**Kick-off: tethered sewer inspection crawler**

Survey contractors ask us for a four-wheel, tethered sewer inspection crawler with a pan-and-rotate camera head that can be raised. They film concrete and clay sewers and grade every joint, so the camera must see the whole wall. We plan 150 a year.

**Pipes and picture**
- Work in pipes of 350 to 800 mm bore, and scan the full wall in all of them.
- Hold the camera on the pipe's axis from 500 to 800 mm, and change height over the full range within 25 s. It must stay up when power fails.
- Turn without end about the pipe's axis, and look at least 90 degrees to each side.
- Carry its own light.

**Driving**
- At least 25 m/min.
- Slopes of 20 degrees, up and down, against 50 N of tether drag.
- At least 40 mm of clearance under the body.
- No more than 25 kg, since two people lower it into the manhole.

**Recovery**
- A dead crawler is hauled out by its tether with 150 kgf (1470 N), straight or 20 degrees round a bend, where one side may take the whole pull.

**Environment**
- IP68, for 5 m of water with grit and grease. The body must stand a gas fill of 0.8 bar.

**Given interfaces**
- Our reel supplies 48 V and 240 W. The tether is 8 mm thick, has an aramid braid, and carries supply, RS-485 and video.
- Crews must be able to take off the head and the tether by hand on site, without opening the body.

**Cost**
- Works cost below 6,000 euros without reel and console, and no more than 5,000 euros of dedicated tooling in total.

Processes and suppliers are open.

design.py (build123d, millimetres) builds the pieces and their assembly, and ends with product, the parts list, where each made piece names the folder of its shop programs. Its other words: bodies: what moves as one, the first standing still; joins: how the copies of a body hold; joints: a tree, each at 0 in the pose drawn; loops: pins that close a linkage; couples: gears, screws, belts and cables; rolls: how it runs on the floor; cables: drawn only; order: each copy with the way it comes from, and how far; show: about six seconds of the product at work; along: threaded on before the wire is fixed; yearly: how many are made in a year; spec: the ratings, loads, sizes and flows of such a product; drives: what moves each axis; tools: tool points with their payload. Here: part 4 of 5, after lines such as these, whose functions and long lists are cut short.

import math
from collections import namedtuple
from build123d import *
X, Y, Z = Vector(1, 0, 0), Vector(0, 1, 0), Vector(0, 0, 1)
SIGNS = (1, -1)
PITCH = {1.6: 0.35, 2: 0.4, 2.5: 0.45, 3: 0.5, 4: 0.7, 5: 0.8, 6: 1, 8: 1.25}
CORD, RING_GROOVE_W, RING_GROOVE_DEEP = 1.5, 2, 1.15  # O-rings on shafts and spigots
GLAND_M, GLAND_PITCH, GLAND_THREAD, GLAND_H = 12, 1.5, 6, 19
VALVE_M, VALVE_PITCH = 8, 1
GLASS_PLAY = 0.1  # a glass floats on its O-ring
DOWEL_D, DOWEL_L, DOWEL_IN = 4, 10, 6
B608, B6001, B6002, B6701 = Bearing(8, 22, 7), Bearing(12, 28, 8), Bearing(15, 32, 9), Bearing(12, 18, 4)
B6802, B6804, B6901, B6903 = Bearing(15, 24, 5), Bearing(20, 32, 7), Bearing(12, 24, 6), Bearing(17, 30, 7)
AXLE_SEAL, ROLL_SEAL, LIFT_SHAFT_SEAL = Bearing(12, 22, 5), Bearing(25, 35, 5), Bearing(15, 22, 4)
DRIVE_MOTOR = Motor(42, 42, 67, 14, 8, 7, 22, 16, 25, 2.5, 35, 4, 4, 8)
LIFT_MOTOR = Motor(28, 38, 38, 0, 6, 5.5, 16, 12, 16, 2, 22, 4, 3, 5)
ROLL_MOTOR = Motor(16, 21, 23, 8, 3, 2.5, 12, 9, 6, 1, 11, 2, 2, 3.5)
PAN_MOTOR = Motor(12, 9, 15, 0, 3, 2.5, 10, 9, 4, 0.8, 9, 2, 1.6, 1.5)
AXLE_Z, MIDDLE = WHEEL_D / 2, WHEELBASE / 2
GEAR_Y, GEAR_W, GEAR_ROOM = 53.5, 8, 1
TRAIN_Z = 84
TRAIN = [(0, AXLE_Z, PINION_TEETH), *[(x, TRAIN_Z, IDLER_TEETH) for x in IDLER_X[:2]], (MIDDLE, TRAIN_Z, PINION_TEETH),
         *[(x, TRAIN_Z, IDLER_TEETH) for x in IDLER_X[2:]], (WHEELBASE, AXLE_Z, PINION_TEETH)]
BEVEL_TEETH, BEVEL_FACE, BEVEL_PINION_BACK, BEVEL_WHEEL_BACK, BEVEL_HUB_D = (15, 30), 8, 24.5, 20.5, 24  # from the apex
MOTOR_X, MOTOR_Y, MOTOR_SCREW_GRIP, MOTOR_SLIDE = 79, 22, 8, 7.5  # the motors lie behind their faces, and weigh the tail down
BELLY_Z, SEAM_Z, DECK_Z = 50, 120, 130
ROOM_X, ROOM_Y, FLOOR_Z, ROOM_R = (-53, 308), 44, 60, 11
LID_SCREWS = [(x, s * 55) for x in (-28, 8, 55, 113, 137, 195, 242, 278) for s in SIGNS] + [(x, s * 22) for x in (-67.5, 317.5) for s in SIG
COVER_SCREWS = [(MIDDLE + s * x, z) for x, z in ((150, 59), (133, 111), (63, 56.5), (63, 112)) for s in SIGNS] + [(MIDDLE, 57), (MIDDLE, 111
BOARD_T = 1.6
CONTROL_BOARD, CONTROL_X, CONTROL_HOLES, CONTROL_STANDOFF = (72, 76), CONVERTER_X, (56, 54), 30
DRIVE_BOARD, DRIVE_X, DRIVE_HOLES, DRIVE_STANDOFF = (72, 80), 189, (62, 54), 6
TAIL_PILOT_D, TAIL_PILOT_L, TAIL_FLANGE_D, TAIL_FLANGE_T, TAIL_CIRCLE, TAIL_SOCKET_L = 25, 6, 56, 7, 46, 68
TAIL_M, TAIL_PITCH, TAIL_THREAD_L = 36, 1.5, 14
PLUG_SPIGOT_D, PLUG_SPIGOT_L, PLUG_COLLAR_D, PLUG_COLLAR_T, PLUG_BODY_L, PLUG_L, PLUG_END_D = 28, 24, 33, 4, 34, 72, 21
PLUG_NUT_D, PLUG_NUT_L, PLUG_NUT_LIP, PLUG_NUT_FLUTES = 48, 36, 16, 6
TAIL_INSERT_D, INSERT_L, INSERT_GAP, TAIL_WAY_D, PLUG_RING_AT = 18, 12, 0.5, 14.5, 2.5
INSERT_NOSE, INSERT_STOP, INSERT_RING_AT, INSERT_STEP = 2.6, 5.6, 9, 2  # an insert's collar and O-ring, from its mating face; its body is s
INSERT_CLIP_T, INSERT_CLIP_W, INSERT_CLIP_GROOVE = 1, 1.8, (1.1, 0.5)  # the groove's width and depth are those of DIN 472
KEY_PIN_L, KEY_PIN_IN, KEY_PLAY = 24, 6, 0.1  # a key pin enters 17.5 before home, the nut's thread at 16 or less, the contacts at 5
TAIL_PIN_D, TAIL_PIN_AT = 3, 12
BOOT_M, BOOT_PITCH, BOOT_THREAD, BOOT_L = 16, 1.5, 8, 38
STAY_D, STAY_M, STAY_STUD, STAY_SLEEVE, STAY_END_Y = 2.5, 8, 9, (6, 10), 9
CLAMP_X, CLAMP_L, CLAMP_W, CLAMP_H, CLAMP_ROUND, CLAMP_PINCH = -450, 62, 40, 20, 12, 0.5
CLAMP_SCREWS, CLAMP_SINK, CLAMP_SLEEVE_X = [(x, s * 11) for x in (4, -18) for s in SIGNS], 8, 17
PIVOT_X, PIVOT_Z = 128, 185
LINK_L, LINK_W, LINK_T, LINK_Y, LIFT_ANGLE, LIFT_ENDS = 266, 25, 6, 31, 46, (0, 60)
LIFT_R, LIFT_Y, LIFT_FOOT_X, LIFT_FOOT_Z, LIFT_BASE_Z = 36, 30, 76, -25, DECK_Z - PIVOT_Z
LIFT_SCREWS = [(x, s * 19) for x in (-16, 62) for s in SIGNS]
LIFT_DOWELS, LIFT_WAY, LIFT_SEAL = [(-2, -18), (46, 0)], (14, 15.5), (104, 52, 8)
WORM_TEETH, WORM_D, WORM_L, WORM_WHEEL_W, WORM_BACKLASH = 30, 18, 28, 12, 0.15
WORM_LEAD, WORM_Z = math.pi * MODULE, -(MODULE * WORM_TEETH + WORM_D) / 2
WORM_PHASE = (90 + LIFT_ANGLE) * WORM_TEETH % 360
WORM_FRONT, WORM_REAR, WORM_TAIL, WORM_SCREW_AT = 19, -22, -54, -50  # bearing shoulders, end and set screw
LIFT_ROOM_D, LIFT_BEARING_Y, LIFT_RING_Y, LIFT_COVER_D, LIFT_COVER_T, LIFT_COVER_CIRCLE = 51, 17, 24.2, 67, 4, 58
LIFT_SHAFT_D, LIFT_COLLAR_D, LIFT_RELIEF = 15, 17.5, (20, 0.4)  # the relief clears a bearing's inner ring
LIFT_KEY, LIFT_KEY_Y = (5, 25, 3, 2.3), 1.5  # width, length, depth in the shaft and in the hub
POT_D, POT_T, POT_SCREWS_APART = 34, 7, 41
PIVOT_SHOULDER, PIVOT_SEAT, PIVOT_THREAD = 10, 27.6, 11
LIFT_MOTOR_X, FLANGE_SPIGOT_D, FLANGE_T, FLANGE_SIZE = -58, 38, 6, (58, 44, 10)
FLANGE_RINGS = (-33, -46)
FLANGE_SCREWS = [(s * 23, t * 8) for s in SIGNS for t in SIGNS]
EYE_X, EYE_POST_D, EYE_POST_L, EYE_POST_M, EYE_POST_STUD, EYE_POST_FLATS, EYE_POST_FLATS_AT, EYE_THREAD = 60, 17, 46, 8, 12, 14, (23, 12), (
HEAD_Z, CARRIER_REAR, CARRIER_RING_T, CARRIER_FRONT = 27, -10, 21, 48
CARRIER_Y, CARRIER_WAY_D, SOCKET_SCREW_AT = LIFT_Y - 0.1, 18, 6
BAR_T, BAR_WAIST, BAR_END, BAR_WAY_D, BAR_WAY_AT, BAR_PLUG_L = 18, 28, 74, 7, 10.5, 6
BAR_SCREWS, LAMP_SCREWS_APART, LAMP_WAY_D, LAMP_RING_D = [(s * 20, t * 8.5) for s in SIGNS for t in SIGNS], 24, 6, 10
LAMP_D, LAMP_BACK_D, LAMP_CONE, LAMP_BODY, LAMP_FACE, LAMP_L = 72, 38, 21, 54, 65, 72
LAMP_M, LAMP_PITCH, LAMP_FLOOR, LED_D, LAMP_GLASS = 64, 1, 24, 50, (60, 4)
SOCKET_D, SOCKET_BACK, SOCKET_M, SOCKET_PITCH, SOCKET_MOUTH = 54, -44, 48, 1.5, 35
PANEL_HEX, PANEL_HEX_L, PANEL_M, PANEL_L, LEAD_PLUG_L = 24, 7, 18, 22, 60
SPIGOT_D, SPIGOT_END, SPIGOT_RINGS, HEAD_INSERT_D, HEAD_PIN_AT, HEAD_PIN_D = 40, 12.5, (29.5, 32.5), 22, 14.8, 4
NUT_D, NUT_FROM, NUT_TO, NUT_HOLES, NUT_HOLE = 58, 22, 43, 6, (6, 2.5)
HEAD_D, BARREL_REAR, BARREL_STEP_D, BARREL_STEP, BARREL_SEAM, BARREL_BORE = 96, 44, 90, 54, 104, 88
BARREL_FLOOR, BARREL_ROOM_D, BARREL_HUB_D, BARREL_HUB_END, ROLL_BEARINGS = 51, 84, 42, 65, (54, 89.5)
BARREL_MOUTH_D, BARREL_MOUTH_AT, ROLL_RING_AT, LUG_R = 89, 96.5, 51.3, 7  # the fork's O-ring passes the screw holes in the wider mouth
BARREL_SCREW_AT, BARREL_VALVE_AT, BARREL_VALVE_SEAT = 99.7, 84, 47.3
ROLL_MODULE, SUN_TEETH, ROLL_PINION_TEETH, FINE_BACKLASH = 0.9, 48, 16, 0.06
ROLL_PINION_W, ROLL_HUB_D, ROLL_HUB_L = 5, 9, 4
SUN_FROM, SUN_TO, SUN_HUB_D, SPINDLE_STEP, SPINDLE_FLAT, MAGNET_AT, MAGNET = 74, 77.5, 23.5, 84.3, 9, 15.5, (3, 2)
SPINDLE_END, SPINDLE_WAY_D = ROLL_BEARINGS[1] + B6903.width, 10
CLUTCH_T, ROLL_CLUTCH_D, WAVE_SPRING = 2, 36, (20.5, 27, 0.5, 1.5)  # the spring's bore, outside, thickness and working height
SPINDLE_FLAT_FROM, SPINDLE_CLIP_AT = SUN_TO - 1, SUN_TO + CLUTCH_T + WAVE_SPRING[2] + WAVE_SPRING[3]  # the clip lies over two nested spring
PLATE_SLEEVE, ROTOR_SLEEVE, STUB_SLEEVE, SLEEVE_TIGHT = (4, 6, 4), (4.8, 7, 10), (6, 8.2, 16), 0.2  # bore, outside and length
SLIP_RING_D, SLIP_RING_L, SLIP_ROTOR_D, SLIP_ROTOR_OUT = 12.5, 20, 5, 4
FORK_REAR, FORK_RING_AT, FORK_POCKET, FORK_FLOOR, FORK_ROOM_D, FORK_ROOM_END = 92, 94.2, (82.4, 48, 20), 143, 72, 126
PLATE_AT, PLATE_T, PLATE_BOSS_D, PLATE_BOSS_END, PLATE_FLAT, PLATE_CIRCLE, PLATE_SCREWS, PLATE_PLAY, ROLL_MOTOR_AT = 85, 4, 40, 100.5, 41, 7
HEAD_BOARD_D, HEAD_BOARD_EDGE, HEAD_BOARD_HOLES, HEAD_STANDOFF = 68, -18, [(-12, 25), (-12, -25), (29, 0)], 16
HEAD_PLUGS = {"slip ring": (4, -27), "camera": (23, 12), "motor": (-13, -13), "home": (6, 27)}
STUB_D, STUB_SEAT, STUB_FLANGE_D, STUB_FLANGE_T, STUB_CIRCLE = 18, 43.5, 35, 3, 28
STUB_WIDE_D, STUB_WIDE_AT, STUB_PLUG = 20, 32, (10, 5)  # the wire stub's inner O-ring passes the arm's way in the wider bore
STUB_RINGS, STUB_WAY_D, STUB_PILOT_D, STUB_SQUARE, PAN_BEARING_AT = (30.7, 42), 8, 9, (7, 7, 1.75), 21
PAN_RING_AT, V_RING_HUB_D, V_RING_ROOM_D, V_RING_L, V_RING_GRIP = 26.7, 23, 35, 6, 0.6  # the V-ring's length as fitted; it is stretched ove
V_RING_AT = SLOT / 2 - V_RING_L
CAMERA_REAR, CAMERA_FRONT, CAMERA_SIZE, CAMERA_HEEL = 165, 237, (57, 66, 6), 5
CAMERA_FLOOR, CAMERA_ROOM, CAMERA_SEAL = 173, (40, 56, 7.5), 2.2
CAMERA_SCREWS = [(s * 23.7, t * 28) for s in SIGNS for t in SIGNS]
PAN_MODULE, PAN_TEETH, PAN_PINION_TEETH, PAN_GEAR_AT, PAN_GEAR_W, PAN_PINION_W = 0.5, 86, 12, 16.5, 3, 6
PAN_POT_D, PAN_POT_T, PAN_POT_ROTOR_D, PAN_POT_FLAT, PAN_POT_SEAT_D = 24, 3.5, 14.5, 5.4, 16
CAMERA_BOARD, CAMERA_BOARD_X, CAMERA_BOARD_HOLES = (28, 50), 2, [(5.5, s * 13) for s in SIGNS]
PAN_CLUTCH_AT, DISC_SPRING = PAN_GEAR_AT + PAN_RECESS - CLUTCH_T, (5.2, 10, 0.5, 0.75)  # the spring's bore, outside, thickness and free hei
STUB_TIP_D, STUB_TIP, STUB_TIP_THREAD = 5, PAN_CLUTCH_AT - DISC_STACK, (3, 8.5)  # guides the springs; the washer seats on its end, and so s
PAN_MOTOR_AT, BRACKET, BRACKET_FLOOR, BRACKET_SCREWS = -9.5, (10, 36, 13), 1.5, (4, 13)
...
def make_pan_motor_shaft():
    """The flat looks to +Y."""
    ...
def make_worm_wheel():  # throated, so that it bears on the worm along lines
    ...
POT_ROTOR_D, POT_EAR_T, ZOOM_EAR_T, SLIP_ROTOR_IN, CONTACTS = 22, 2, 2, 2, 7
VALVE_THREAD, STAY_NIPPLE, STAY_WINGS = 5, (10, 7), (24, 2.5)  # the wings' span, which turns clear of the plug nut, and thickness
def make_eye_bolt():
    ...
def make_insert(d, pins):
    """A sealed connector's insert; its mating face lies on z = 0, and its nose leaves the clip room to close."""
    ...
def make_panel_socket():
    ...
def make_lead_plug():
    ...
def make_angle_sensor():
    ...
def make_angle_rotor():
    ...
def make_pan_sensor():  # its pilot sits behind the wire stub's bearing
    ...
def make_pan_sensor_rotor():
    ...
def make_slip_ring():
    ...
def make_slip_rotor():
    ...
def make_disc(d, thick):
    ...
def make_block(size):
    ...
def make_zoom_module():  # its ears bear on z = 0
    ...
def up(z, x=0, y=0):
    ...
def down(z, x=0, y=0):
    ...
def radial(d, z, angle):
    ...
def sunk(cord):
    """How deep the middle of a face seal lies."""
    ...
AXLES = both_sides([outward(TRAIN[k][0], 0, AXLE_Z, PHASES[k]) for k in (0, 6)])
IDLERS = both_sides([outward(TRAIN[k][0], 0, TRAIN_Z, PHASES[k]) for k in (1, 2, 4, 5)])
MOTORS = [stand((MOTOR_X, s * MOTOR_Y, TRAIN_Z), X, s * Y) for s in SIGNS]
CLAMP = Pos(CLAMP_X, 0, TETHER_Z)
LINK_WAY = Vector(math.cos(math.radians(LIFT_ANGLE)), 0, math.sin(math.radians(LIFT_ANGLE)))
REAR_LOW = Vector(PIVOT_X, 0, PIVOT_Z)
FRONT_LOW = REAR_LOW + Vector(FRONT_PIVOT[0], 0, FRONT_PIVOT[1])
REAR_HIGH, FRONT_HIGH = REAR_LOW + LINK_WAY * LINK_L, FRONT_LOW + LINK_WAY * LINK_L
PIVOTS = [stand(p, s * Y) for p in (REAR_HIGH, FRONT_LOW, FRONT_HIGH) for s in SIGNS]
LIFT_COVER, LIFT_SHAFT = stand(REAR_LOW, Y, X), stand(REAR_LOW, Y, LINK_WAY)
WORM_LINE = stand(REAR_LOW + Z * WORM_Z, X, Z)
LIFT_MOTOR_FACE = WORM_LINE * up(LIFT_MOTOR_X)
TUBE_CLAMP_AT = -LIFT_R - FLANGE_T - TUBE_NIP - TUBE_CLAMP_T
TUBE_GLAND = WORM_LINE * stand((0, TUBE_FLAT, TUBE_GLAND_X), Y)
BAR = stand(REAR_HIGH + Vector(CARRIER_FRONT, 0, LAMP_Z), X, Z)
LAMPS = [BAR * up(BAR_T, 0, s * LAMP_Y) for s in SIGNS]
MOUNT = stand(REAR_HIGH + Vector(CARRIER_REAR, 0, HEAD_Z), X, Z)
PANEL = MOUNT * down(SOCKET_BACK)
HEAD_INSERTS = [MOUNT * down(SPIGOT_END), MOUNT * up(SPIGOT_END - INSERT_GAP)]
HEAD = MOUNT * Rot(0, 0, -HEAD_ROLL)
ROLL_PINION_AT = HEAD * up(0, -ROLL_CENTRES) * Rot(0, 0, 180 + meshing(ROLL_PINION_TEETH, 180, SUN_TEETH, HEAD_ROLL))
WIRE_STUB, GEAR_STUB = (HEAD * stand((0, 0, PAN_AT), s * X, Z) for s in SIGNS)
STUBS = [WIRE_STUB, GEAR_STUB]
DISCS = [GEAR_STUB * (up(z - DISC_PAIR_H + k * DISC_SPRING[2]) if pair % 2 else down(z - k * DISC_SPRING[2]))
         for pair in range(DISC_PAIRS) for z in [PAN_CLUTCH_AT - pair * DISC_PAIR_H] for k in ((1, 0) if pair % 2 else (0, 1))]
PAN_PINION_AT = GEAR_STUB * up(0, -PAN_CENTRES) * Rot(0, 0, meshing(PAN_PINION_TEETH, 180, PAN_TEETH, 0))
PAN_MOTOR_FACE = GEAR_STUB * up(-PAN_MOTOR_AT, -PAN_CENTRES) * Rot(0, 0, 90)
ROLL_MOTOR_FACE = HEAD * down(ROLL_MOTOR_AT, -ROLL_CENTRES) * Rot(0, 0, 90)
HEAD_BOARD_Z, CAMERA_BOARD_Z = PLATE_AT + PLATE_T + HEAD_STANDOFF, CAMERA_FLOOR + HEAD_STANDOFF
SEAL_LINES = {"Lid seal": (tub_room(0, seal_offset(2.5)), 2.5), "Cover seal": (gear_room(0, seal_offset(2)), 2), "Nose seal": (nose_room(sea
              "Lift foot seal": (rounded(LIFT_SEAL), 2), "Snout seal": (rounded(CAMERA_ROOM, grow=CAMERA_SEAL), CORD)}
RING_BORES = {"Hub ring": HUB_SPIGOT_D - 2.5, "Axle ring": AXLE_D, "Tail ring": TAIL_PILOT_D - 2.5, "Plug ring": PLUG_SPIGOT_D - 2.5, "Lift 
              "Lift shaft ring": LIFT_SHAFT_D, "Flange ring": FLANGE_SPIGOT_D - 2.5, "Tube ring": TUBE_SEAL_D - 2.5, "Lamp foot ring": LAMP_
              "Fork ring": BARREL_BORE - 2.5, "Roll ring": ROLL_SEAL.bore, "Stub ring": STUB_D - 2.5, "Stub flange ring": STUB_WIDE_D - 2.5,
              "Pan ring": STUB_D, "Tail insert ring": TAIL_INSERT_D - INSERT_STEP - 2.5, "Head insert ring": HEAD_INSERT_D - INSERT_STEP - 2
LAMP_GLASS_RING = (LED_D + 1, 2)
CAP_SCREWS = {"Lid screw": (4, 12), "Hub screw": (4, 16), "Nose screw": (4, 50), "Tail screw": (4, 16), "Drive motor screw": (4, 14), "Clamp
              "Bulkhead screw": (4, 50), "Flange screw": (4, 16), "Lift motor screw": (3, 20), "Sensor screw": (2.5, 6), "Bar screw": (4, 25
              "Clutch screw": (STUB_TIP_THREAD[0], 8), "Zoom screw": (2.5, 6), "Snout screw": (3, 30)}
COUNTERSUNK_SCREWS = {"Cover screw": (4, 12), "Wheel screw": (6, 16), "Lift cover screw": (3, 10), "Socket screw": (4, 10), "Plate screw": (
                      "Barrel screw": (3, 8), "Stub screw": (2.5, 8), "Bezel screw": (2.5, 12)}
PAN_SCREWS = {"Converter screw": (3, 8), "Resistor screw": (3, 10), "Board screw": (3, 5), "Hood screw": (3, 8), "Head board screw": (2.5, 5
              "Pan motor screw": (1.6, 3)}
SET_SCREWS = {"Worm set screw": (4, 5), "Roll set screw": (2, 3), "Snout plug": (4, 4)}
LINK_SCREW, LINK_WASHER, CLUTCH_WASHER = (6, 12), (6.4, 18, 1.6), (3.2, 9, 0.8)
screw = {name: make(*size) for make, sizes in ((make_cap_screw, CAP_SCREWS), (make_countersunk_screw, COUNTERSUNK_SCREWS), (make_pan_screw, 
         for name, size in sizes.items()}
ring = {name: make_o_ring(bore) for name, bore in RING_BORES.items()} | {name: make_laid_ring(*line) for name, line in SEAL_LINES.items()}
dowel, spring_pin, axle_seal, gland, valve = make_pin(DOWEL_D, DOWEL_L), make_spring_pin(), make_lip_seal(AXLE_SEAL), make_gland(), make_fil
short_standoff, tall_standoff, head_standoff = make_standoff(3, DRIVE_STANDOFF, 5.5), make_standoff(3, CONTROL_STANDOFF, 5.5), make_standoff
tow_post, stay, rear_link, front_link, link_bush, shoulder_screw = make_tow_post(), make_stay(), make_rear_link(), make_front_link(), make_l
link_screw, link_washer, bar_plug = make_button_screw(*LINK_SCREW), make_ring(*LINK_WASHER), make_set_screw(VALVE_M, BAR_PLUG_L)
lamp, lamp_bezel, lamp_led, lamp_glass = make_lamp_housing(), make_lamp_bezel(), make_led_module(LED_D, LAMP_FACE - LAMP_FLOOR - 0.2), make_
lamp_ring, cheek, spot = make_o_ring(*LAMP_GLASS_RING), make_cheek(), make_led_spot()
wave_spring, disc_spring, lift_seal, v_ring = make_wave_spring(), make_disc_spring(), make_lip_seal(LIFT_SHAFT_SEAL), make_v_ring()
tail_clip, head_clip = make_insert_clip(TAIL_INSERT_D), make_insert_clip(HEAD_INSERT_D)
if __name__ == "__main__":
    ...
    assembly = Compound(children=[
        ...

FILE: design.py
        *[CLAMP * up(CLAMP_H - CLAMP_SINK, *p) * screw["Clamp screw"] for p in CLAMP_SCREWS],  # Clamp screw

        Pos(REAR_LOW) * make_lift_housing(),  # Lift housing-1
        up(DECK_Z + sunk(2), PIVOT_X + LIFT_SEAL_PLANE.origin.X) * ring["Lift foot seal"],  # Lift foot seal-1
        *[up(DECK_Z - DOWEL_IN, PIVOT_X + x, y) * dowel for x, y in LIFT_DOWELS],  # Lift dowel
        *[down(SEAM_Z, PIVOT_X + x, y) * screw["Lift foot screw"] for x, y in LIFT_SCREWS],  # Lift foot screw
        LIFT_COVER * make_lift_cover(),  # Lift cover-1
        LIFT_COVER * up(LIFT_BEARING_Y + B6802.width) * ring["Lift cover ring"],  # Lift cover ring-1
        *[LIFT_COVER * up(LIFT_Y, *p) * screw["Lift cover screw"] for p in circle_of(LIFT_COVER_CIRCLE, 4, 0)],  # Lift cover screw
        LIFT_COVER * make_angle_sensor(),  # Angle sensor-1
        LIFT_SHAFT * make_angle_rotor(),  # Angle sensor rotor-1
        *[LIFT_COVER * down(LIFT_BEARING_Y - POT_EAR_T, s * POT_SCREWS_APART / 2) * screw["Sensor screw"] for s in SIGNS],  # Sensor screw
        LIFT_SHAFT * make_lift_shaft(),  # Lift shaft-1
        *[stand(REAR_LOW, s * Y) * up(LIFT_RING_Y) * ring["Lift shaft ring"] for s in SIGNS],  # Lift shaft ring
        *[stand(REAR_LOW, s * Y) * up(LIFT_Y - LIFT_SHAFT_SEAL.width) * lift_seal for s in SIGNS],  # Lift shaft seal
        LIFT_SHAFT * stand((LIFT_SHAFT_D / 2 - LIFT_KEY[2], 0, LIFT_KEY_Y), X, Z) * make_key(LIFT_KEY),  # Lift key-1
        LIFT_SHAFT * make_worm_wheel(),  # Worm wheel-1
        WORM_LINE * Rot(0, 0, -WORM_PHASE) * make_worm(),  # Worm-1
        WORM_LINE * radial(B6002.bore, WORM_SCREW_AT, 0) * screw["Worm set screw"],  # Worm set screw-1
        WORM_LINE * make_motor_flange(),  # Motor flange-1
        WORM_LINE * up(FLANGE_RINGS[0]) * ring["Flange ring"],  # Flange ring-1
        WORM_LINE * up(FLANGE_RINGS[1]) * ring["Tube ring"],  # Tube ring-1
        *[WORM_LINE * down(TUBE_CLAMP_AT, z, y) * screw["Flange screw"] for y, z in FLANGE_SCREWS],  # Flange screw
        LIFT_MOTOR_FACE * make_motor(LIFT_MOTOR),  # Lift motor-1
        LIFT_MOTOR_FACE * make_motor_shaft(LIFT_MOTOR),  # Lift motor shaft-1
        *[WORM_LINE * up(-LIFT_R - FLANGE_T, *p) * screw["Lift motor screw"] for p in motor_screws(LIFT_MOTOR)],  # Lift motor screw
        WORM_LINE * make_motor_tube(),  # Motor tube-1
        WORM_LINE * up(TUBE_CLAMP_AT) * make_tube_clamp(),  # Tube clamp-1
        TUBE_GLAND * gland,  # Tube gland-1
        up(PIVOT_Z + LIFT_FOOT_Z, PIVOT_X + EYE_X) * make_eye_post(),  # Eye post-1
        up(PIVOT_Z + LIFT_FOOT_Z + EYE_POST_L, PIVOT_X + EYE_X) * make_eye_bolt(),  # Eye bolt-1
        *[stand(REAR_LOW, s * Y, LINK_WAY) * up(LINK_Y + LINK_T / 2) * rear_link for s in SIGNS],  # Rear link
        *[stand(FRONT_LOW, s * Y, LINK_WAY) * up(LINK_Y + LINK_T / 2) * front_link for s in SIGNS],  # Front link
        *[stand(REAR_LOW, s * Y) * up(LINK_Y + LINK_T) * link_washer for s in SIGNS],  # Link washer
        *[stand(REAR_LOW, s * Y) * up(LINK_Y + LINK_T + LINK_WASHER[2]) * link_screw for s in SIGNS],  # Link screw
        *[p * down(LINK_Y) * link_bush for p in PIVOTS],  # Link bush
        *[p * up(PIVOT_SEAT) * shoulder_screw for p in PIVOTS],  # Pivot screw

        Pos(REAR_HIGH) * make_carrier(),  # Carrier-1
        BAR * make_lamp_bar(),  # Lamp bar-1
        BAR * down(0) * gland,  # Bar gland-1
        *[BAR * stand((0, s * BAR_END, BAR_WAY_AT), s * Y) * bar_plug for s in SIGNS],  # Bar plug
        *[BAR * up(BAR_T, z, y) * screw["Bar screw"] for y, z in BAR_SCREWS],  # Bar screw
        *[p * lamp for p in LAMPS],  # Lamp housing
        *[p * up(-sunk(CORD)) * ring["Lamp foot ring"] for p in LAMPS],  # Lamp foot ring
        *[p * down(-BAR_T, s * LAMP_SCREWS_APART / 2) * screw["Lamp screw"] for p in LAMPS for s in SIGNS],  # Lamp screw
        *[p * up(LAMP_FLOOR) * lamp_led for p in LAMPS],  # Lamp LED
        *[p * up(LAMP_FACE + GLASS_PLAY / 2 - sunk(2)) * lamp_ring for p in LAMPS],  # Lamp glass ring
        *[p * up(LAMP_FACE + GLASS_PLAY) * lamp_glass for p in LAMPS],  # Lamp glass
        *[p * lamp_bezel for p in LAMPS],  # Lamp bezel

        MOUNT * make_head_socket(),  # Head socket-1
        *[MOUNT * radial(2 * CARRIER_Y, SOCKET_SCREW_AT, s * 90) * screw["Socket screw"] for s in SIGNS],  # Socket screw
        PANEL * make_panel_socket(),  # Panel socket-1
        PANEL * make_lead_plug(),  # Lead plug-1
        HEAD_INSERTS[0] * make_insert(HEAD_INSERT_D, True),  # Head pin insert-1
        HEAD_INSERTS[1] * make_insert(HEAD_INSERT_D, False),  # Head socket insert-1
        *[p * up(-INSERT_RING_AT) * ring["Head insert ring"] for p in HEAD_INSERTS],  # Head insert ring
        *[p * up(-INSERT_NOSE) * head_clip for p in HEAD_INSERTS],  # Head insert clip
        MOUNT * make_head_nut(),  # Head nut-1
        MOUNT * make_spindle(),  # Spindle-1
        *[MOUNT * up(z) * ring["Spindle ring"] for z in SPIGOT_RINGS],  # Spindle ring
        MOUNT * up(SPIGOT_END - INSERT_GAP - KEY_PIN_IN, HEAD_PIN_AT) * make_pin(HEAD_PIN_D, KEY_PIN_L),  # Head pin-1
        MOUNT * make_sun_gear(),  # Sun gear-1
        MOUNT * up(SUN_TO) * make_roll_clutch_plate(),  # Roll clutch plate-1
        MOUNT * up(SUN_TO, 0, MAGNET_AT) * make_pin(*MAGNET),  # Magnet-1
        *[MOUNT * up(SUN_TO + CLUTCH_T + k * WAVE_SPRING[2]) * wave_spring for k in (0, 1)],  # Wave spring
        MOUNT * up(SPINDLE_CLIP_AT) * make_retaining_ring(19, 23.2),  # Spindle clip-1
        MOUNT * up(SPINDLE_END - SLIP_RING_L) * make_slip_ring(),  # Slip ring-1
        HEAD * up(SPINDLE_END - SLIP_ROTOR_IN) * make_slip_rotor(),  # Slip ring rotor-1
        HEAD * make_barrel(),  # Barrel-1
        HEAD * down(BARREL_REAR + 0.3 + ROLL_SEAL.width) * make_lip_seal(ROLL_SEAL),  # Roll seal-1
        HEAD * up(ROLL_RING_AT) * ring["Roll ring"],  # Roll ring-1
        HEAD * up(ROLL_BEARINGS[0] + B6804.width) * make_retaining_ring(29, 33.7),  # Barrel clip-1
        HEAD * radial(2 * BARREL_VALVE_SEAT, BARREL_VALVE_AT, 90) * valve,  # Head valve-1
        *[HEAD * radial(HEAD_D, BARREL_SCREW_AT, 45 + 90 * k) * screw["Barrel screw"] for k in range(4)],  # Barrel screw
        HEAD * make_fork(),  # Fork-1
        HEAD * up(FORK_RING_AT) * ring["Fork ring"],  # Fork ring-1
        HEAD * make_motor_plate(),  # Motor plate-1
        HEAD * up(ROLL_BEARINGS[1] + B6903.width) * make_retaining_ring(27, 31.4),  # Plate clip-1
        *[HEAD * up(PLATE_AT + PLATE_T, *p) * screw["Plate screw"] for p in circle_of(PLATE_CIRCLE, PLATE_SCREWS, 0)],  # Plate screw
        ROLL_MOTOR_FACE * make_motor(ROLL_MOTOR),  # Roll motor-1
        ROLL_PINION_AT * down(ROLL_MOTOR_AT) * make_motor_shaft(ROLL_MOTOR),  # Roll motor shaft-1
        *[ROLL_MOTOR_FACE * up(ROLL_MOTOR_AT - PLATE_AT, *p) * screw["Roll motor screw"] for p in motor_screws(ROLL_MOTOR)],  # Roll motor screw
        ROLL_PINION_AT * up(SUN_FROM) * make_roll_pinion(),  # Roll pinion-1
        ROLL_PINION_AT * radial(2 * (flat_of(ROLL_MOTOR) + SET_SCREWS["Roll set screw"][1]), SUN_FROM + ROLL_PINION_W + ROLL_HUB_L / 2, 0) * screw["Roll set screw"],  # Roll set screw-1
        HEAD * down(PLATE_AT, 0, MAGNET_AT) * make_block(HALL),  # Home switch-1
        HEAD * up(PLATE_AT, *HEAD_PLUGS["home"]) * make_ring(*PLATE_SLEEVE),  # Plate sleeve-1
        HEAD * up(SPINDLE_END + 1) * make_ring(*ROTOR_SLEEVE),  # Rotor sleeve-1
        *[HEAD * up(PLATE_AT + PLATE_T, *p) * head_standoff for p in HEAD_BOARD_HOLES],  # Head standoff
        HEAD * up(HEAD_BOARD_Z) * make_head_board(),  # Head board-1
        *[HEAD * up(HEAD_BOARD_Z + BOARD_T, *p) * screw["Head board screw"] for p in HEAD_BOARD_HOLES],  # Head board screw

        WIRE_STUB * make_wire_stub(),  # Wire stub-1
        WIRE_STUB * up(STUB_SEAT + STUB_FLANGE_T) * make_set_screw(*STUB_PLUG),  # Stub plug-1
        WIRE_STUB * up(CAMERA_ROOM[0] / 2 - PAN_POT_T) * make_ring(*STUB_SLEEVE),  # Stub sleeve-1
        GEAR_STUB * make_gear_stub(),  # Gear stub-1
        *[p * up(STUB_RINGS[0]) * ring["Stub ring"] for p in STUBS],  # Stub ring
        WIRE_STUB * up(STUB_RINGS[1]) * ring["Stub flange ring"],  # Stub flange ring-1
        *[p * up(STUB_SEAT + STUB_FLANGE_T, *q) * screw["Stub screw"] for p in STUBS for q in circle_of(STUB_CIRCLE, 4)],  # Stub screw
        GEAR_STUB * up(PAN_GEAR_AT) * make_pan_gear(),  # Pan gear-1
        GEAR_STUB * up(PAN_CLUTCH_AT) * make_pan_clutch_plate(),  # Pan clutch plate-1
        *[p * disc_spring for p in DISCS],  # Disc spring
        GEAR_STUB * down(STUB_TIP) * make_ring(*CLUTCH_WASHER),  # Clutch washer-1
        GEAR_STUB * down(STUB_TIP - CLUTCH_WASHER[2]) * screw["Clutch screw"],  # Clutch screw-1
        HEAD * make_camera_housing(),  # Camera housing-1
        *[p * up(PAN_RING_AT) * ring["Pan ring"] for p in STUBS],  # Pan ring
        *[p * up(V_RING_AT) * v_ring for p in STUBS],  # Pan V-ring
        HEAD * up(CAMERA_FLOOR, PAN_MOTOR_AT) * make_pan_bracket(),  # Pan bracket-1
        *[HEAD * up(CAMERA_FLOOR + BRACKET[2], PAN_MOTOR_AT + BRACKET_SCREWS[0], s * BRACKET_SCREWS[1]) * screw["Bracket screw"] for s in SIGNS],  # Bracket screw
        WIRE_STUB * make_pan_sensor(),  # Pan sensor-1
        WIRE_STUB * make_pan_sensor_rotor(),  # Pan sensor rotor-1
        *[HEAD * up(CAMERA_FLOOR, *p) * head_standoff for p in CAMERA_BOARD_HOLES],  # Head standoff
        HEAD * up(CAMERA_BOARD_Z) * make_camera_board(),  # Camera board-1
        *[HEAD * up(CAMERA_BOARD_Z + BOARD_T, *p) * screw["Head board screw"] for p in CAMERA_BOARD_HOLES],  # Head board screw
        PAN_MOTOR_FACE * make_pan_motor(),  # Pan motor-1
        PAN_PINION_AT * up(-PAN_MOTOR_AT) * Rot(0, 0, -90) * make_pan_motor_shaft(),  # Pan motor shaft-1
        *[PAN_MOTOR_FACE * up(BRACKET_FLOOR, *p) * screw["Pan motor screw"] for p in motor_screws(PAN_MOTOR)],  # Pan motor screw
        PAN_PINION_AT * down(PAN_GEAR_AT + PAN_GEAR_W) * make_pan_pinion(),  # Pan pinion-1
        HEAD * make_camera_snout(),  # Camera snout-1

        HEAD * up(CAMERA_FRONT - sunk(CORD)) * ring["Snout seal"],  # Snout seal-1
        HEAD * up(CAMERA_FRONT) * Rot(0, 0, 90) * make_zoom_module(),  # Zoom module-1
        *[HEAD * down(CAMERA_FRONT - ZOOM_EAR_T, 0, s * ZOOM_SCREWS_APART / 2) * screw["Zoom screw"] for s in SIGNS],  # Zoom screw
        *[HEAD * up(SNOUT_FRONT - SPOT_L, s * POD_AT) * spot for s in SIGNS],  # LED spot
        *[HEAD * radial(HEAD_D, SPOT_WAY_AT, turn) * screw["Snout plug"] for turn in (0, 180)],  # Snout plug
        HEAD * up(SNOUT_FRONT - WINDOW[1] - GLASS_PLAY / 2 - sunk(CORD)) * ring["Window ring"],  # Window ring-1
        HEAD * up(SNOUT_FRONT - WINDOW[1]) * make_disc(*WINDOW),  # Window-1
        HEAD * up(SNOUT_FRONT) * make_lens_bezel(),  # Lens bezel-1
        *[HEAD * up(SNOUT_FRONT + BEZEL_T, *p) * screw["Bezel screw"] for p in circle_of(BEZEL_CIRCLE, BEZEL_SCREWS)],  # Bezel screw
        *[HEAD * up(SNOUT_FLANGE) * Rot(0, 0, turn) * cheek for turn in (0, 180)],  # Cheek
        *[HEAD * up(SNOUT_FLANGE + CHEEK_L - CHEEK_SINK, *p) * screw["Snout screw"] for p in CAMERA_SCREWS],  # Snout screw
    ])


# ================================================================ pieces
ALUMINIUM, STAINLESS, FREE_STAINLESS, GEAR_STEEL, BRASS = "aluminium 6061-T6", "stainless steel 304", "stainless steel 303", "alloy steel 42CrMo4", "brass C360"
SILVER, GREY, DARK, BLACK, BRONZE, BRIGHT = ("aluminium", "#9a9ca0 anodised aluminium", "#70747c anodised aluminium", "#1b1c1e anodised aluminium", "#a08e7a anodised aluminium",
                                             "stainless steel")
MADE = {(ALUMINIUM, DARK): ["Tub", "Gear cover"], (ALUMINIUM, GREY): ["Wheel", "Nose cap", "Clamp top", "Clamp base"], (ALUMINIUM, BRONZE): ["Head socket", "Cheek"],
        (ALUMINIUM, BLACK): ["Camera housing", "Camera snout", "Lens bezel"],
        (ALUMINIUM, SILVER): ["Lid", "Bulkhead", "Lift housing", "Lift cover", "Motor flange", "Tube clamp", "Rear link", "Front link", "Carrier", "Lamp bar", "Lamp housing", "Lamp bezel",
                              "Barrel", "Motor plate", "Fork", "Pan bracket"],
        (STAINLESS, BRIGHT): ["Hub", "Tail socket", "Plug shell", "Tow post", "Tether cone", "Lift shaft", "Motor tube", "Eye post", "Spindle", "Wire stub", "Gear stub",
                              "Roll clutch plate", "Pan clutch plate"],
        (FREE_STAINLESS, BRIGHT): ["Plug nut", "Head nut", "Roll pinion", "Pan pinion"],
        ("stainless steel 420", BRIGHT): ["Axle"], (GEAR_STEEL, "steel"): ["Pinion shaft", "Idler", "Worm"], ("PA12", "grey plastic"): ["Gear hood"],
        (BRASS, "brass"): ["Sun gear", "Pan gear"], ("rubber NBR", "black rubber"): ["Tyre"], ("FR4", "green"): ["Drive board", "Control board", "Head board", "Camera board"]}


def thread(male, d, start, end, pitch=None):
    start, end = ([0, 0, p] if isinstance(p, (int, float)) else list(p) for p in (start, end))
    return {"male": male, "d": d, "pitch": pitch or PITCH[d], "from": start, "to": end}


def bought(name, material, finish, grams=None, *threads):
    return {"bought": name, "material": material, "finish": finish} | ({"grams": grams} if grams else {}) | ({"threads": list(threads)} if threads else {})


def gear_motor(piece, name, motor, grams, shaft_grams):
    holes = [thread(False, motor.screw, (*p, 0), (*p, -motor.deep)) for p in motor_screws(motor)]
    return {piece: bought(name, "steel", "zinc steel", grams, *holes), f"{piece} shaft": bought(name, "steel", "steel", shaft_grams)}


def standoff(m, length, across, grams):
    return bought(f"male-female hexagon standoff M{m} x {length} + {STANDOFF_STUD[m]}, {across} across flats, brass", "brass", "brass", grams,
                  thread(True, m, -1.5 * PITCH[m], -STANDOFF_STUD[m]), thread(False, m, length, length - standoff_thread(m, length)))


PIECES = {name: {"folder": name.lower().replace(" ", "_"), "material": material, "finish": finish} for (material, finish), names in MADE.items() for name in names}
for name, threads in {
        "Eye post": [thread(True, EYE_POST_M, -2, -EYE_POST_STUD)],
        "Lift housing": [thread(False, EYE_POST_M, (EYE_X, 0, LIFT_FOOT_Z), (EYE_X, 0, LIFT_FOOT_Z - EYE_POST_STUD - 2))],
        "Tail socket": [thread(True, TAIL_M, TAIL_SOCKET_L, TAIL_SOCKET_L - TAIL_THREAD_L, TAIL_PITCH)],
        "Plug nut": [thread(False, TAIL_M, PLUG_NUT_LIP - PLUG_NUT_L, -PLUG_COLLAR_T, TAIL_PITCH)],
        "Lamp housing": [thread(True, LAMP_M, LAMP_FACE, LAMP_BODY + 2.5, LAMP_PITCH)], "Lamp bezel": [thread(False, LAMP_M, LAMP_BODY + 0.5, LAMP_FACE - 1, LAMP_PITCH)],
        "Head socket": [thread(True, SOCKET_M, SOCKET_MOUTH, CARRIER_RING_T + 3, SOCKET_PITCH)], "Head nut": [thread(False, SOCKET_M, NUT_FROM, SOCKET_MOUTH - 0.5, SOCKET_PITCH)]}.items():
    PIECES[name]["threads"] = threads
# Screws are stainless A2, and go in with medium thread locker; the plugs with thread sealant.
for standard, sizes in (("ISO4762", CAP_SCREWS), ("ISO10642", COUNTERSUNK_SCREWS), ("ISO7045", PAN_SCREWS), ("ISO4026", SET_SCREWS), ("ISO7380", {"Link screw": LINK_SCREW})):
    PIECES |= {name: {"bought": f"{standard} M{m}x{length}", "finish": BRIGHT} for name, (m, length) in sizes.items()}
PIECES |= {name: {"bought": f"ORING {bore:g}x{CORD}"} for name, bore in RING_BORES.items()}
PIECES |= {name: bought(f"nitrile O-ring {line.outer_wire().length / math.pi - cord:.0f} x {cord}, laid in its groove", "rubber NBR", "black rubber") for name, (line, cord) in SEAL_LINES.items()}
PIECES |= {f"{name} {part} ring": {"bought": f"BEARING {name}"} for name in ("608", "6001", "6002", "6802", "6804", "6903") for part in ("inner", "outer")}
PIECES |= {f"{name} {part} ring": bought(title, "bearing steel", "steel") for part in ("inner", "outer")
           for name, title in (("6901", "flanged ball bearing F6901-2RS, 12 x 24 x 6"), ("6701", "ball bearing 6701-2RS, 12 x 18 x 4"))}
PIECES |= {name: {"bought": f"ISO2338 {DOWEL_D}x{DOWEL_L}"} for name in ("Lid dowel", "Nose dowel", "Lift dowel")}
PIECES |= {name: bought("brass cable gland M12 x 1.5, cable 3 to 6.5 mm, IP68", "brass", "nickel-plated", 15, thread(True, GLAND_M, 0, -GLAND_THREAD, GLAND_PITCH))
           for name in ("Deck gland", "Nose gland", "Tube gland", "Bar gland")}
PIECES |= {name: bought("capped gas fill valve M8 x 1 with seal", "aluminium", finish, 2, thread(True, VALVE_M, 0, -VALVE_THREAD, VALVE_PITCH))
           for name, finish in (("Body valve", SILVER), ("Head valve", "#9c1c24 anodised aluminium"))}
PIECES |= {f"{where} {kind} insert": bought(f"sealed circular connector insert, {d} mm, {CONTACTS} {kind} contacts, O-ring groove, clocking lug, 60 V, 10 A, IP68 unmated", "PBT", "black plastic", grams)
           for where, d, grams in (("Tail", TAIL_INSERT_D, 6), ("Head", HEAD_INSERT_D, 8)) for kind in ("pin", "socket")}
PIECES |= {f"{where} insert clip": bought(f"lugless bore circlip {d} x {INSERT_CLIP_T}, groove {d + 2 * INSERT_CLIP_GROOVE[1]:g} x {INSERT_CLIP_GROOVE[0]}, stainless", "stainless spring steel", BRIGHT)
           | {"flexible": True} for where, d in (("Tail", TAIL_INSERT_D), ("Head", HEAD_INSERT_D))}
PIECES |= gear_motor("Drive motor", "planetary gear motor 42 mm, 24 V, 90 W, 30:1, 133 rpm, 4 N m, Hall encoder", DRIVE_MOTOR, 690, 10)
PIECES |= gear_motor("Lift motor", "planetary gear motor 28 mm, 24 V, 16 rpm, 2 N m", LIFT_MOTOR, 215, 5)
PIECES |= gear_motor("Roll motor", "planetary gear motor 16 mm, 12 V, 15 rpm, 0.25 N m, Hall encoder", ROLL_MOTOR, 42, 1)
PIECES |= gear_motor("Pan motor", "micro metal gear motor N20, 12 V, 30 rpm", PAN_MOTOR, 8.5, 1.5)
PIECES |= {
    "Bevel pinion": bought("bevel gear, module 1.5, 15 teeth, for 2:1, steel C45, teeth hardened, hub ground to 15 k6, D bore 8", "steel C45", "blackened steel"),
    "Worm wheel": bought("throated worm wheel, module 1.5, 30 teeth, for a one-start right-hand worm of 18 mm, bronze CuSn12Ni, bore 15 with keyway", "phosphor bronze", "bronze"),
    "Bevel wheel": bought("bevel gear, module 1.5, 30 teeth, for 2:1, steel C45, teeth hardened, bore 12 and cross hole", "steel C45", "blackened steel"),
    "Bevel pin": bought("slotted spring pin ISO 8752 4 x 24, heavy duty, 11.24 kN", "spring steel", "oiled spring steel", 1.4),
    "Post pin": bought("slotted spring pin ISO 8752 4 x 24, heavy duty, stainless A2", "stainless spring steel", BRIGHT, 1.4),
    "Head pin": {"bought": f"ISO2338 {HEAD_PIN_D}x{KEY_PIN_L}", "finish": BRIGHT}, "Tail pin": {"bought": f"ISO2338 {TAIL_PIN_D}x{KEY_PIN_L}", "finish": BRIGHT}, "Magnet": {"bought": "MAGNET 3x2"},
    "Lamp glass ring": {"bought": "ORING {}x{}".format(*LAMP_GLASS_RING)},
    "Idler pin": bought("hardened and ground shaft pin 8 h6 x 20, steel", "hardened steel, 60 HRC", "ground steel", 7.9),
    "Idler bush": bought("needle roller bush, drawn cup, 8 x 12 x 8, 2.7 kN", "bearing steel", "steel", 2.7),
    "Link bush": bought("flanged plain bush 8 x 10 x 7.5, flange 15, plastic", "filled pa6 with solid lubricant", "dark grey plastic", 0.45),
    "Pivot screw": bought("shoulder screw 8 x 10, M6, ISO 7379, stainless A2", "stainless steel", BRIGHT, 11, thread(True, 6, -2.6, -PIVOT_THREAD)),
    "Link washer": bought("large washer ISO7093 M6, 18 x 1.6, stainless A2", "stainless steel", BRIGHT),
    "Clutch washer": bought("large washer ISO7093 M3, 9 x 0.8, steel 300 HV", "hardened steel", "zinc steel"),
    "Disc spring": bought("disc spring DIN 2093 A, 10 x 5.2 x 0.5, 0.75 free, 325 N", "spring steel 51CrV4", "blackened steel", 0.22) | {"flexible": True},
    "Wave spring": bought("wave spring washer 20.5 x 27 x 0.5, 2.4 free, 150 N at 1.5", "spring steel", "steel", 1) | {"flexible": True},
    **{name: bought("silicone tube {} x {}, cut to {}".format(*size), "silicone", "grey rubber", 0.1) for name, size in (("Plate sleeve", PLATE_SLEEVE), ("Rotor sleeve", ROTOR_SLEEVE))},
    "Stub sleeve": bought("silicone tube {} x {}, cut to {} and slit, to go round a laid lead".format(*STUB_SLEEVE), "silicone", "grey rubber", 0.4),
    "Lift key": bought("parallel key DIN6885 A 5 x 5 x 25, steel C45", "steel C45", "steel"),
    "Spindle clip": bought("lugless shaft circlip 20 x 1.2, groove 19 x 1.3", "spring steel", "blackened steel") | {"flexible": True},
    "Barrel clip": bought("lugless bore circlip 32 x 1.2, groove 33.7 x 1.3", "spring steel", "blackened steel") | {"flexible": True},
    "Plate clip": bought("lugless bore circlip 30 x 1.2, groove 31.4 x 1.3", "spring steel", "blackened steel") | {"flexible": True},
    "Axle seal": bought("rotary shaft seal 12 x 22 x 5, type AS, nbr, stainless spring", "rubber NBR", "black rubber", 3),
    "Roll seal": bought("rotary shaft seal 25 x 35 x 5, type AS, nbr, stainless spring", "rubber NBR", "black rubber", 5),
    "Lift shaft seal": bought("rotary shaft seal 15 x 22 x 4, type AS, nbr, stainless spring", "rubber NBR", "black rubber", 2),
    "Pan V-ring": bought("V-ring V-22A, axial lip seal, free bore 20, for shafts of 21 to 24, 6 long as fitted, nbr", "rubber NBR", "black rubber", 1.5),
    "Eye bolt": bought("eye bolt M6, 75 kg, stainless A2", "stainless steel", BRIGHT, 45, thread(True, 6, 0, -13)),
    "Bar plug": bought("hexagon socket sealing plug M8 x 1, stainless A2", "stainless steel", BRIGHT, None, thread(True, VALVE_M, 0, -BAR_PLUG_L, VALVE_PITCH)),
    "Stub plug": bought("hexagon socket sealing plug M10 x 1, stainless A2", "stainless steel", BRIGHT, None, thread(True, STUB_PLUG[0], 0, -STUB_PLUG[1], 1)),
    "Stay": bought("stainless wire rope 2.5 mm with swaged ball in an M8 swivel nipple with wings 24 mm across, A2-70, turned by hand, and stop sleeve", "stainless steel", BRIGHT, 18,
                   thread(True, STAY_M, 0, -STAY_STUD)) | {"flexible": True},
    "Tether boot": bought("cable gland M16 x 1.5 with bend protection, cable 8 mm, IP68", "PA6", "#3a3634 plastic", 9, thread(True, BOOT_M, 0, -BOOT_THREAD, BOOT_PITCH)),
    "Panel socket": bought("waterproof panel socket M16 x 1.5, 6 contacts, 60 V, 5 A, IP68", "brass", "nickel-plated", 32,
                           thread(True, BOOT_M, 0, -BOOT_THREAD, BOOT_PITCH), thread(True, PANEL_M, PANEL_L, PANEL_L - 8, 1)),
    "Lead plug": bought("waterproof cable plug, 6 contacts, 60 V, 5 A, IP68", "brass", "nickel-plated", 38, thread(False, PANEL_M, PANEL_L - 8, PANEL_L, 1)),
    "Short standoff": standoff(3, DRIVE_STANDOFF, 5.5, 1.4), "Tall standoff": standoff(3, CONTROL_STANDOFF, 5.5, 6.6), "Head standoff": standoff(2.5, HEAD_STANDOFF, 5, 2.9),
    "Converter": bought("isolated DC-DC converter 48 V (36 to 75) to 24 V, 240 W, 95% efficient, with input fuse, on a base plate", "aluminium", "#1b1c1e anodised aluminium", 95),
    "Gap pad": bought("thermal gap pad 16 x 44 x 2, 3 W/mK, very soft, 25 Shore 00, self-adhesive on one face", "silicone", "grey rubber", 4),
    "Dump resistor": bought("thick-film power resistor TO-247, 10 Ohm, 150 W, insulated base, with thermal paste", "ceramic", "black plastic", 4),
    "Angle sensor": bought("hollow-shaft potentiometer 10 kOhm, 15 mm bore", "PBT", "black plastic", 8),
    "Angle sensor rotor": bought("hollow-shaft potentiometer 10 kOhm, 15 mm bore", "PBT", "white plastic", 3),
    "Pan sensor": bought("hollow-shaft potentiometer 10 kOhm, 12 mm D bore, 320 degrees", "PBT", "black plastic", 2),
    "Pan sensor rotor": bought("hollow-shaft potentiometer 10 kOhm, 12 mm D bore, 320 degrees", "PBT", "white plastic", 0.3),
    "Slip ring": bought("capsule slip ring 12.5 mm, 6 ways, 2 A", "PC", "black plastic", 6),
    "Slip ring rotor": bought("capsule slip ring 12.5 mm, 6 ways, 2 A", "PC", "black plastic", 1),
    "Home switch": bought("Hall switch 3.3 V, 4 mT, TO-92 flat", "epoxy", "black plastic", 0.1),
    "Zoom module": bought("colour zoom camera module, 10x, 1 V video into 75 Ohm, 12 V, 2 W", "PC", "black plastic", 65),
    "LED spot": bought("sealed LED spot 16 mm with driver, 12 V, 1 W, IP68", "aluminium", "chrome", 4),
    "Lamp LED": bought("LED reflector module 50 mm, 24 V, 6 W", "aluminium", "chrome", 60),
    "Lamp glass": bought("toughened glass disc 60 x 4", "glass", "clear", 28),
    "Window": bought("toughened glass disc 46 x 4", "glass", "clear", 17)}


# ================================================================ bodies and joints
def each(name, count):
    return some(name, *range(1, count + 1))


def some(name, *numbers):
    return [f"{name}-{k}" for k in numbers]


def one(*names):
    return [f"{name}-1" for name in names]


def bearing(name, k):
    return [f"{name} inner ring-{k}", f"{name} outer ring-{k}"]


def xyz(vector):
    return [round(c, 5) for c in Vector(vector)]


def hinge(name, parent, at, axis, moves=None, span=None):
    return {"name": name, "type": "hinge", "on": parent, "moves": moves or name, "at": xyz(at), "axis": xyz(axis)} | ({"range": span} if span else {})


def couple(follows, drive, ratio, *between):
    return {"follows": follows, "drive": drive, "ratio": ratio, "between": list(between)}


PAN_WAY, PAN_RANGE = HEAD.x_axis.direction, 100  # kept by the pan sensor; just beyond, the lamp pods stop on the fork
WHEELS = ["left rear wheel", "left front wheel", "right front wheel", "right rear wheel"]
BODIES = {"body": ["Tub-1"]}
JOINTS, COUPLES = [], []
for k, (name, place) in enumerate(zip(WHEELS, AXLES), 1):
    BODIES[name] = [f"{piece}-{k}" for piece in ("Axle", "Wheel", "Tyre", "Wheel screw")] + some("6001 inner ring", 2 * k - 1, 2 * k)
    JOINTS.append(hinge(name, "body", (place * up(GEAR_Y)).position, Y))
for k, place in enumerate(IDLERS, 1):
    BODIES[f"idler {k}"] = [f"Idler-{k}", f"Idler bush-{k}"]
    JOINTS.append(hinge(f"idler {k}", "body", (place * up(GEAR_Y)).position, Y))
for k, (side, s) in enumerate(zip(("left", "right"), SIGNS), 1):
    shaft, motor = f"{side} pinion shaft", f"{side} motor"
    BODIES[shaft] = [f"{piece}-{k}" for piece in ("Pinion shaft", "Bevel wheel", "Bevel pin", "608 inner ring", "6901 inner ring")]
    BODIES[motor] = [f"{piece}-{k}" for piece in ("Drive motor shaft", "Bevel pinion")] + some("6802 inner ring", 2 * k + 1, 2 * k + 2)
    JOINTS += [hinge(shaft, "body", (MIDDLE, s * ROOM_Y, TRAIN_Z), Y), hinge(motor, "body", MOTORS[k - 1].position, X)]
    idlers = [f"idler {4 * k - 3 + n}" for n in range(4)]
    train = [WHEELS[2 * k - 2], *idlers[:2], shaft, *idlers[2:], WHEELS[2 * k - 1]][::s]
    COUPLES += [couple(b, a, -TRAIN[n][2] / TRAIN[n + 1][2], BODIES[b][0], BODIES[a][0]) for n, (a, b) in enumerate(zip(train, train[1:]))]
    COUPLES.append(couple(motor, shaft, s * BEVEL_TEETH[1] / BEVEL_TEETH[0], f"Bevel pinion-{k}", f"Bevel wheel-{k}"))
BODIES |= {
    "rear links": one("Lift shaft", "Lift key", "Worm wheel", "Angle sensor rotor") + [c for name in ("Rear link", "Link washer", "Link screw", "Link bush", "6802 inner ring") for c in each(name, 2)],
    "worm": one("Worm", "Worm set screw", "Lift motor shaft", "6002 inner ring") + ["608 inner ring-3"],
    "left front link": ["Front link-1", *some("Link bush", 3, 5)], "right front link": ["Front link-2", *some("Link bush", 4, 6)],
    "carrier": one("Carrier", "Lamp bar", "Bar gland", "Head socket", "Panel socket", "Lead plug", "Head socket insert", "Head pin insert", "Head nut", "Spindle", "Head pin", "Sun gear",
                   "Roll clutch plate", "Spindle clip", "Magnet", "Slip ring", "6804 inner ring", "6903 inner ring") + some("Pivot screw", 1, 2, 5, 6) + each("Bar screw", 4) + each("Lamp screw", 4)
    + [c for name in ("Bar plug", "Lamp housing", "Lamp foot ring", "Lamp LED", "Lamp glass ring", "Lamp glass", "Lamp bezel", "Socket screw", "Spindle ring", "Wave spring",
                      "Head insert ring", "Head insert clip") for c in each(name, 2)],
    "head": one("Barrel", "Roll seal", "Roll ring", "Barrel clip", "Head valve", "Fork", "Fork ring", "Motor plate", "Plate clip", "Roll motor", "Slip ring rotor", "Home switch", "Head board", "Wire stub",
                "Gear stub", "Pan gear", "Pan clutch plate", "Clutch washer", "Clutch screw", "Plate sleeve", "Rotor sleeve", "Stub sleeve", "Stub plug", "Stub flange ring", "Pan sensor rotor",
                "6804 outer ring", "6903 outer ring")
    + [c for name, count in (("6701 inner ring", 2), ("Barrel screw", 4), ("Plate screw", PLATE_SCREWS), ("Roll motor screw", 2), ("Head standoff", 3), ("Head board screw", 3),
                             ("Stub ring", 2), ("Stub screw", 8), ("Disc spring", len(DISCS))) for c in each(name, count)],
    "roll pinion": one("Roll pinion", "Roll set screw", "Roll motor shaft"),
    "camera": one("Camera housing", "Pan bracket", "Pan motor", "Camera snout", "Snout seal", "Zoom module", "Window ring", "Window", "Lens bezel", "Pan sensor", "Camera board")
    + some("Head standoff", 4, 5) + some("Head board screw", 4, 5)
    + [c for name, count in (("6701 outer ring", 2), ("Bracket screw", 2), ("Pan motor screw", 2), ("Zoom screw", 2), ("LED spot", 2), ("Snout plug", 2), ("Bezel screw", BEZEL_SCREWS),
                             ("Cheek", 2), ("Snout screw", 4), ("Pan ring", 2), ("Pan V-ring", 2)) for c in each(name, count)],
    "pan pinion": one("Pan pinion", "Pan motor shaft")}
LIFT_RANGE = [end - LIFT_ANGLE for end in LIFT_ENDS]
JOINTS += [hinge("lift", "body", REAR_LOW, -Y, "rear links", LIFT_RANGE), hinge("worm", "body", WORM_LINE.position, X),
           hinge("carrier", "rear links", REAR_HIGH, Y, span=LIFT_RANGE),
           *[hinge(f"{side} front link", "body", FRONT_LOW + Y * s * LINK_Y, -Y, span=LIFT_RANGE) for side, s in zip(("left", "right"), SIGNS)],
           hinge("rotate", "carrier", (HEAD * up(SUN_FROM)).position, X, "head"), hinge("roll pinion", "head", (ROLL_PINION_AT * up(ROLL_MOTOR_AT)).position, X),
           hinge("pan", "head", WIRE_STUB.position, PAN_WAY, "camera", [-PAN_RANGE, PAN_RANGE]), hinge("pan pinion", "camera", PAN_MOTOR_FACE.position, PAN_WAY)]
COUPLES += [couple("worm", "lift", -WORM_TEETH, "Worm-1", "Worm wheel-1"), couple("roll pinion", "rotate", SUN_TEETH / ROLL_PINION_TEETH, "Roll pinion-1", "Sun gear-1"),
            couple("pan pinion", "pan", PAN_TEETH / PAN_PINION_TEETH, "Pan pinion-1", "Pan gear-1")]

PRESSED = ([(c, "Tub-1") for c in each("Idler pin", 8) + each("Lid dowel", 2) + each("Nose dowel", 2) + each("608 outer ring", 2)]
           + [(c, "Lid-1") for c in each("Lift dowel", 2)] + list(zip(each("Idler bush", 8), each("Idler", 8))) + list(zip(each("Axle seal", 4), each("Hub", 4)))
           + [(f"6001 inner ring-{k}", f"Axle-{(k + 1) // 2}") for k in range(1, 9)] + [(f"6802 inner ring-{k + 2}", f"Bevel pinion-{(k + 1) // 2}") for k in range(1, 5)]
           + [(f"{name}-{k}", f"Pinion shaft-{k}") for name in ("6901 inner ring", "Bevel pin") for k in (1, 2)]
           + [pair for k in (1, 2) for pair in ((f"Bevel pin-{k}", f"Bevel wheel-{k}"), (f"Post pin-{k}", "Tub-1"), (f"Post pin-{k}", f"Tow post-{k}"))]
           + list(zip(each("Lift shaft seal", 2), one("Lift cover", "Lift housing")))
           + [("608 outer ring-3", "Lift housing-1"), ("6802 outer ring-1", "Lift housing-1"), ("6802 outer ring-2", "Lift cover-1"), ("6002 inner ring-1", "Worm-1"),
              ("Tail pin-1", "Tail socket-1"), ("Head pin-1", "Head socket-1"), ("Roll seal-1", "Barrel-1"), ("6804 outer ring-1", "Barrel-1"), ("6903 outer ring-1", "Motor plate-1"),
              ("Plate sleeve-1", "Motor plate-1"), ("Rotor sleeve-1", "Head board-1"), ("Rotor sleeve-1", "Slip ring rotor-1"), ("Stub sleeve-1", "Wire stub-1")]
           + [(c, "Camera housing-1") for c in each("6701 outer ring", 2) + each("Pan V-ring", 2)] + list(zip(each("Link bush", 6), each("Rear link", 2) + 2 * each("Front link", 2))))
# The slip ring's case sits in silicone, which lets go for service; the pan pinion has retaining compound in its D bore.
GLUED = [("Slip ring-1", "Spindle-1"), ("Magnet-1", "Roll clutch plate-1"), ("Home switch-1", "Motor plate-1"), ("Pan sensor-1", "Camera housing-1"),
         ("Pan pinion-1", "Pan motor shaft-1"), ("Gap pad-1", "Tub-1"), *[(c, "Camera snout-1") for c in each("LED spot", 2)], *zip(each("Lamp LED", 2), each("Lamp housing", 2))]


# ================================================================ order of assembly
def put(copies, way=Z, travel=40):
    return {"put": [copies] if isinstance(copies, str) else copies, "from": xyz(way), "travel": travel}


def start(copy):
    return {"put": [copy]}


def along(copies, *moves):
    return {"put": copies, "path": [xyz(move) for move in moves]}


def aside(name, way, travel, *steps):
    """Built aside, then put in as one."""
    return [{"group": name, "steps": list(steps)}, put(f"@{name}", way, travel)]


def side_steps(k, out):
    """One side's idler pins and pinion shaft. A block on the floor backs the bevel wheel's hub while its spring pin is pushed in."""
    return [put(bearing("608", k), out, 70), along(bearing("6901", k), out * -8, Z * 60), put(some("Idler pin", *range(4 * k - 3, 4 * k + 1)), out), put(f"Bevel wheel-{k}", Z, 70),
            put(f"Pinion shaft-{k}", out, 70), put(f"Bevel pin-{k}", Z, 60)]


def train_steps(k, out):
    """One side's gears, cover and hubs."""
    axles, screws, steps = (2 * k - 1, 2 * k), len(COVER_SCREWS), []
    for n in axles:
        steps += aside(f"axle {n}", out, 40, start(f"Axle-{n}"), put(bearing("6001", 2 * n - 1), -out, 15))
    for n in range(4 * k - 3, 4 * k + 1):
        steps += aside(f"idler {n}", out, 20, start(f"Idler-{n}"), put(f"Idler bush-{n}", out, 12))
    steps += [put(bearing("6001", 2 * n), out) for n in axles]  # pressed by the inner ring, with the axle's end backed from inside the empty tub
    steps += [put(f"Cover seal-{k}", out), put(f"Gear cover-{k}", out), put(some("Cover screw", *range(screws * (k - 1) + 1, screws * k + 1)), out)]
    for n in axles:
        steps += aside(f"hub {n}", out, 40, start(f"Hub-{n}"), put(some("Axle ring", 2 * n - 1, 2 * n), -out, 20), put(f"Axle seal-{n}", out, 10), put(f"Hub ring-{n}", -out, 10))
    return steps + [put(some("Hub screw", *range(4 * k - 3, 4 * k + 1)), out)]


def pinion_steps(k):
    """Each bearing is pressed by its inner ring, and slides in the bulkhead."""
    return [*aside(f"bevel pinion {k}", X, 25, start(f"Bevel pinion-{k}"), put(bearing("6802", 2 * k + 1), -X, 25)), put(bearing("6802", 2 * k + 2), -X, 15), put(motor("Drive motor", k), -X)]


def insert_steps(where, kind, k, way):
    """The insert is soldered to its wires outside the seat, pushed in with its O-ring, and clipped."""
    return [*aside(f"{where} {kind} insert".lower(), way, 45, start(f"{where} {kind} insert-1"), put(f"{where} insert ring-{k}", -way, 10)), put(f"{where} insert clip-{k}", way, 35)]


def motor(name, k=1):
    return [f"{name}-{k}", f"{name} shaft-{k}"]


def radially(copies, places, travel=15):
    return [put(c, p.z_axis.direction, travel) for c, p in zip(copies, places)]


OUT = list(enumerate((Y, -Y), 1))
ORDER = [
    start("Tub-1"), *[step for k, out in OUT for step in side_steps(k, out)],
    *[step for k, out in OUT for step in train_steps(k, out)],
    {"group": "motors", "steps": [start("Bulkhead-1"), *pinion_steps(1), *pinion_steps(2), put(each("Drive motor screw", 8), X)]},
    along(["@motors"], X * -MOTOR_SLIDE, Z * 70), put(each("Bulkhead screw", 2), Z, 70), put("Gear hood-1", Z, 70), put(each("Hood screw", 2), Z, 30),
    put(one("Converter", "Dump resistor", "Gap pad"), Z, 70), put(each("Converter screw", 4) + one("Resistor screw"), Z, 70),
    put(each("Short standoff", 4) + each("Tall standoff", 4), Z, 70), put(one("Drive board", "Control board"), Z, 70), put(each("Board screw", 8), Z, 70),
    *aside("tail", -X, 20, start("Tail socket-1"), put("Tail ring-1", X, 10), put("Tail pin-1", -X), *insert_steps("Tail", "pin", 1, -X)), put(each("Tail screw", 4), -X, 90),
    put(each("Tow post", 2), -X, 100), put(each("Post pin", 2), Z, 50),
    put(each("Nose dowel", 2), X), *aside("nose", X, 20, start("Nose cap-1"), put("Nose seal-1", -X), put(each("Nose gland", 2))), put(each("Nose screw", 4), X, 60),
    put(each("Lid dowel", 2) + one("Lid seal")),
    *aside("lid", Z, 40, start("Lid-1"), put(one("Body valve", "Deck gland") + each("Lift dowel", 2)),
           *aside("lift", Z, 20, start("Lift housing-1"), put(bearing("6802", 1), Y, 60), put(bearing("608", 3), -X, 70), put("Lift shaft ring-2", -Y, 15), put("Lift shaft seal-2", -Y, 10),
                  *aside("lift shaft", Y, 75, start("Lift shaft-1"), put("Lift key-1", LINK_WAY, 10), put("Worm wheel-1", Y, 50)),
                  *aside("lift cover", Y, 40, start("Lift cover-1"), put(bearing("6802", 2), -Y, 15), put(one("Angle sensor", "Angle sensor rotor"), -Y, 15), put(each("Sensor screw", 2), -Y, 15),
                         put("Lift cover ring-1", -Y, 20), put("Lift shaft ring-1", Y, 15), put("Lift shaft seal-1", Y, 10)),
                  put(each("Lift cover screw", 4), Y, 20),
                  {"group": "worm", "steps": [start("Motor flange-1"), put(motor("Lift motor"), -X), put(each("Lift motor screw", 4), X, 45),
                                              *aside("worm shaft", X, 40, start("Worm-1"), put(bearing("6002", 1), -X)),
                                              put("Worm set screw-1", Z, 20), put("Flange ring-1", X, 70), put("Tube ring-1", -X, 100)]},
                  put("@worm", -X, 70) | {"lead": WORM_LEAD, "at": xyz(WORM_LINE.position)},
                  *aside("tube", -X, 100, start("Motor tube-1"), put("Tube clamp-1", -X, 120)), put(each("Flange screw", 4), -X, 20), put("Tube gland-1", -Y, 15),
                  put("Eye post-1", Z, 20), put("Eye bolt-1", Z, 20), put("Lift foot seal-1", -Z, 10)),
           put(each("Lift foot screw", 4), -Z, 30)),
    put(each("Lid screw", len(LID_SCREWS)), Z, 20),
    *[step for k, out in OUT for step in (*aside(f"rear link {k}", out, 15, start(f"Rear link-{k}"), put(f"Link bush-{k}", -out, 10)), put(f"Link washer-{k}", out, 10), put(f"Link screw-{k}", out, 20),
                                          *aside(f"front link {k}", out, 15, start(f"Front link-{k}"), put(some("Link bush", k + 2, k + 4), -out, 10)), put(f"Pivot screw-{k + 2}", out, 30))],
    *aside("carrier", X, 90, start("Carrier-1"),
           *aside("lamp bar", X, 30, start("Lamp bar-1"), put("Bar gland-1", -X, 15), put("Bar plug-1", -Y, 10), put("Bar plug-2", Y, 10), put(each("Lamp foot ring", 2), X, 10)),
           put(each("Bar screw", 4), X),
           *[step for k in (1, 2) for step in aside(f"lamp {k}", X, 20, start(f"Lamp housing-{k}"), put(f"Lamp LED-{k}", X, 50),
                                                    *[put(f"{name}-{k}", X, 20) for name in ("Lamp glass ring", "Lamp glass", "Lamp bezel")])],
           put(each("Lamp screw", 4), -X, 30)),
    *[put(some("Pivot screw", k, k + 4), out, 30) for k, out in OUT],
    # the panel socket is screwed in while its wires are free; they reach out of the mouth, and coil up behind the insert
    *aside("head socket", -X, 45, start("Head socket-1"), put("Head pin-1", X), put("Panel socket-1", -X, 15), *insert_steps("Head", "socket", 2, X)),
    put("Socket screw-1", -Y, 15), put("Socket screw-2", Y, 15), put("Lead plug-1", -X, 15),
    *aside("head", X, 40, start("Barrel-1"), put(bearing("6804", 1), X, 60), put("Barrel clip-1", X, 50), put("Roll ring-1", -X, 15), put("Roll seal-1", -X, 15),
           put("Head valve-1", HEAD.y_axis.direction, 15),
           *aside("spindle", -X, 60, start("Spindle-1"), put(each("Spindle ring", 2), -X, 25), put("Head nut-1", X, 80)),
           put("Sun gear-1", X, 50), *aside("roll clutch", X, 40, start("Roll clutch plate-1"), put("Magnet-1", X, 10)), put("Wave spring-1", X), put("Wave spring-2", X), put("Spindle clip-1", X),
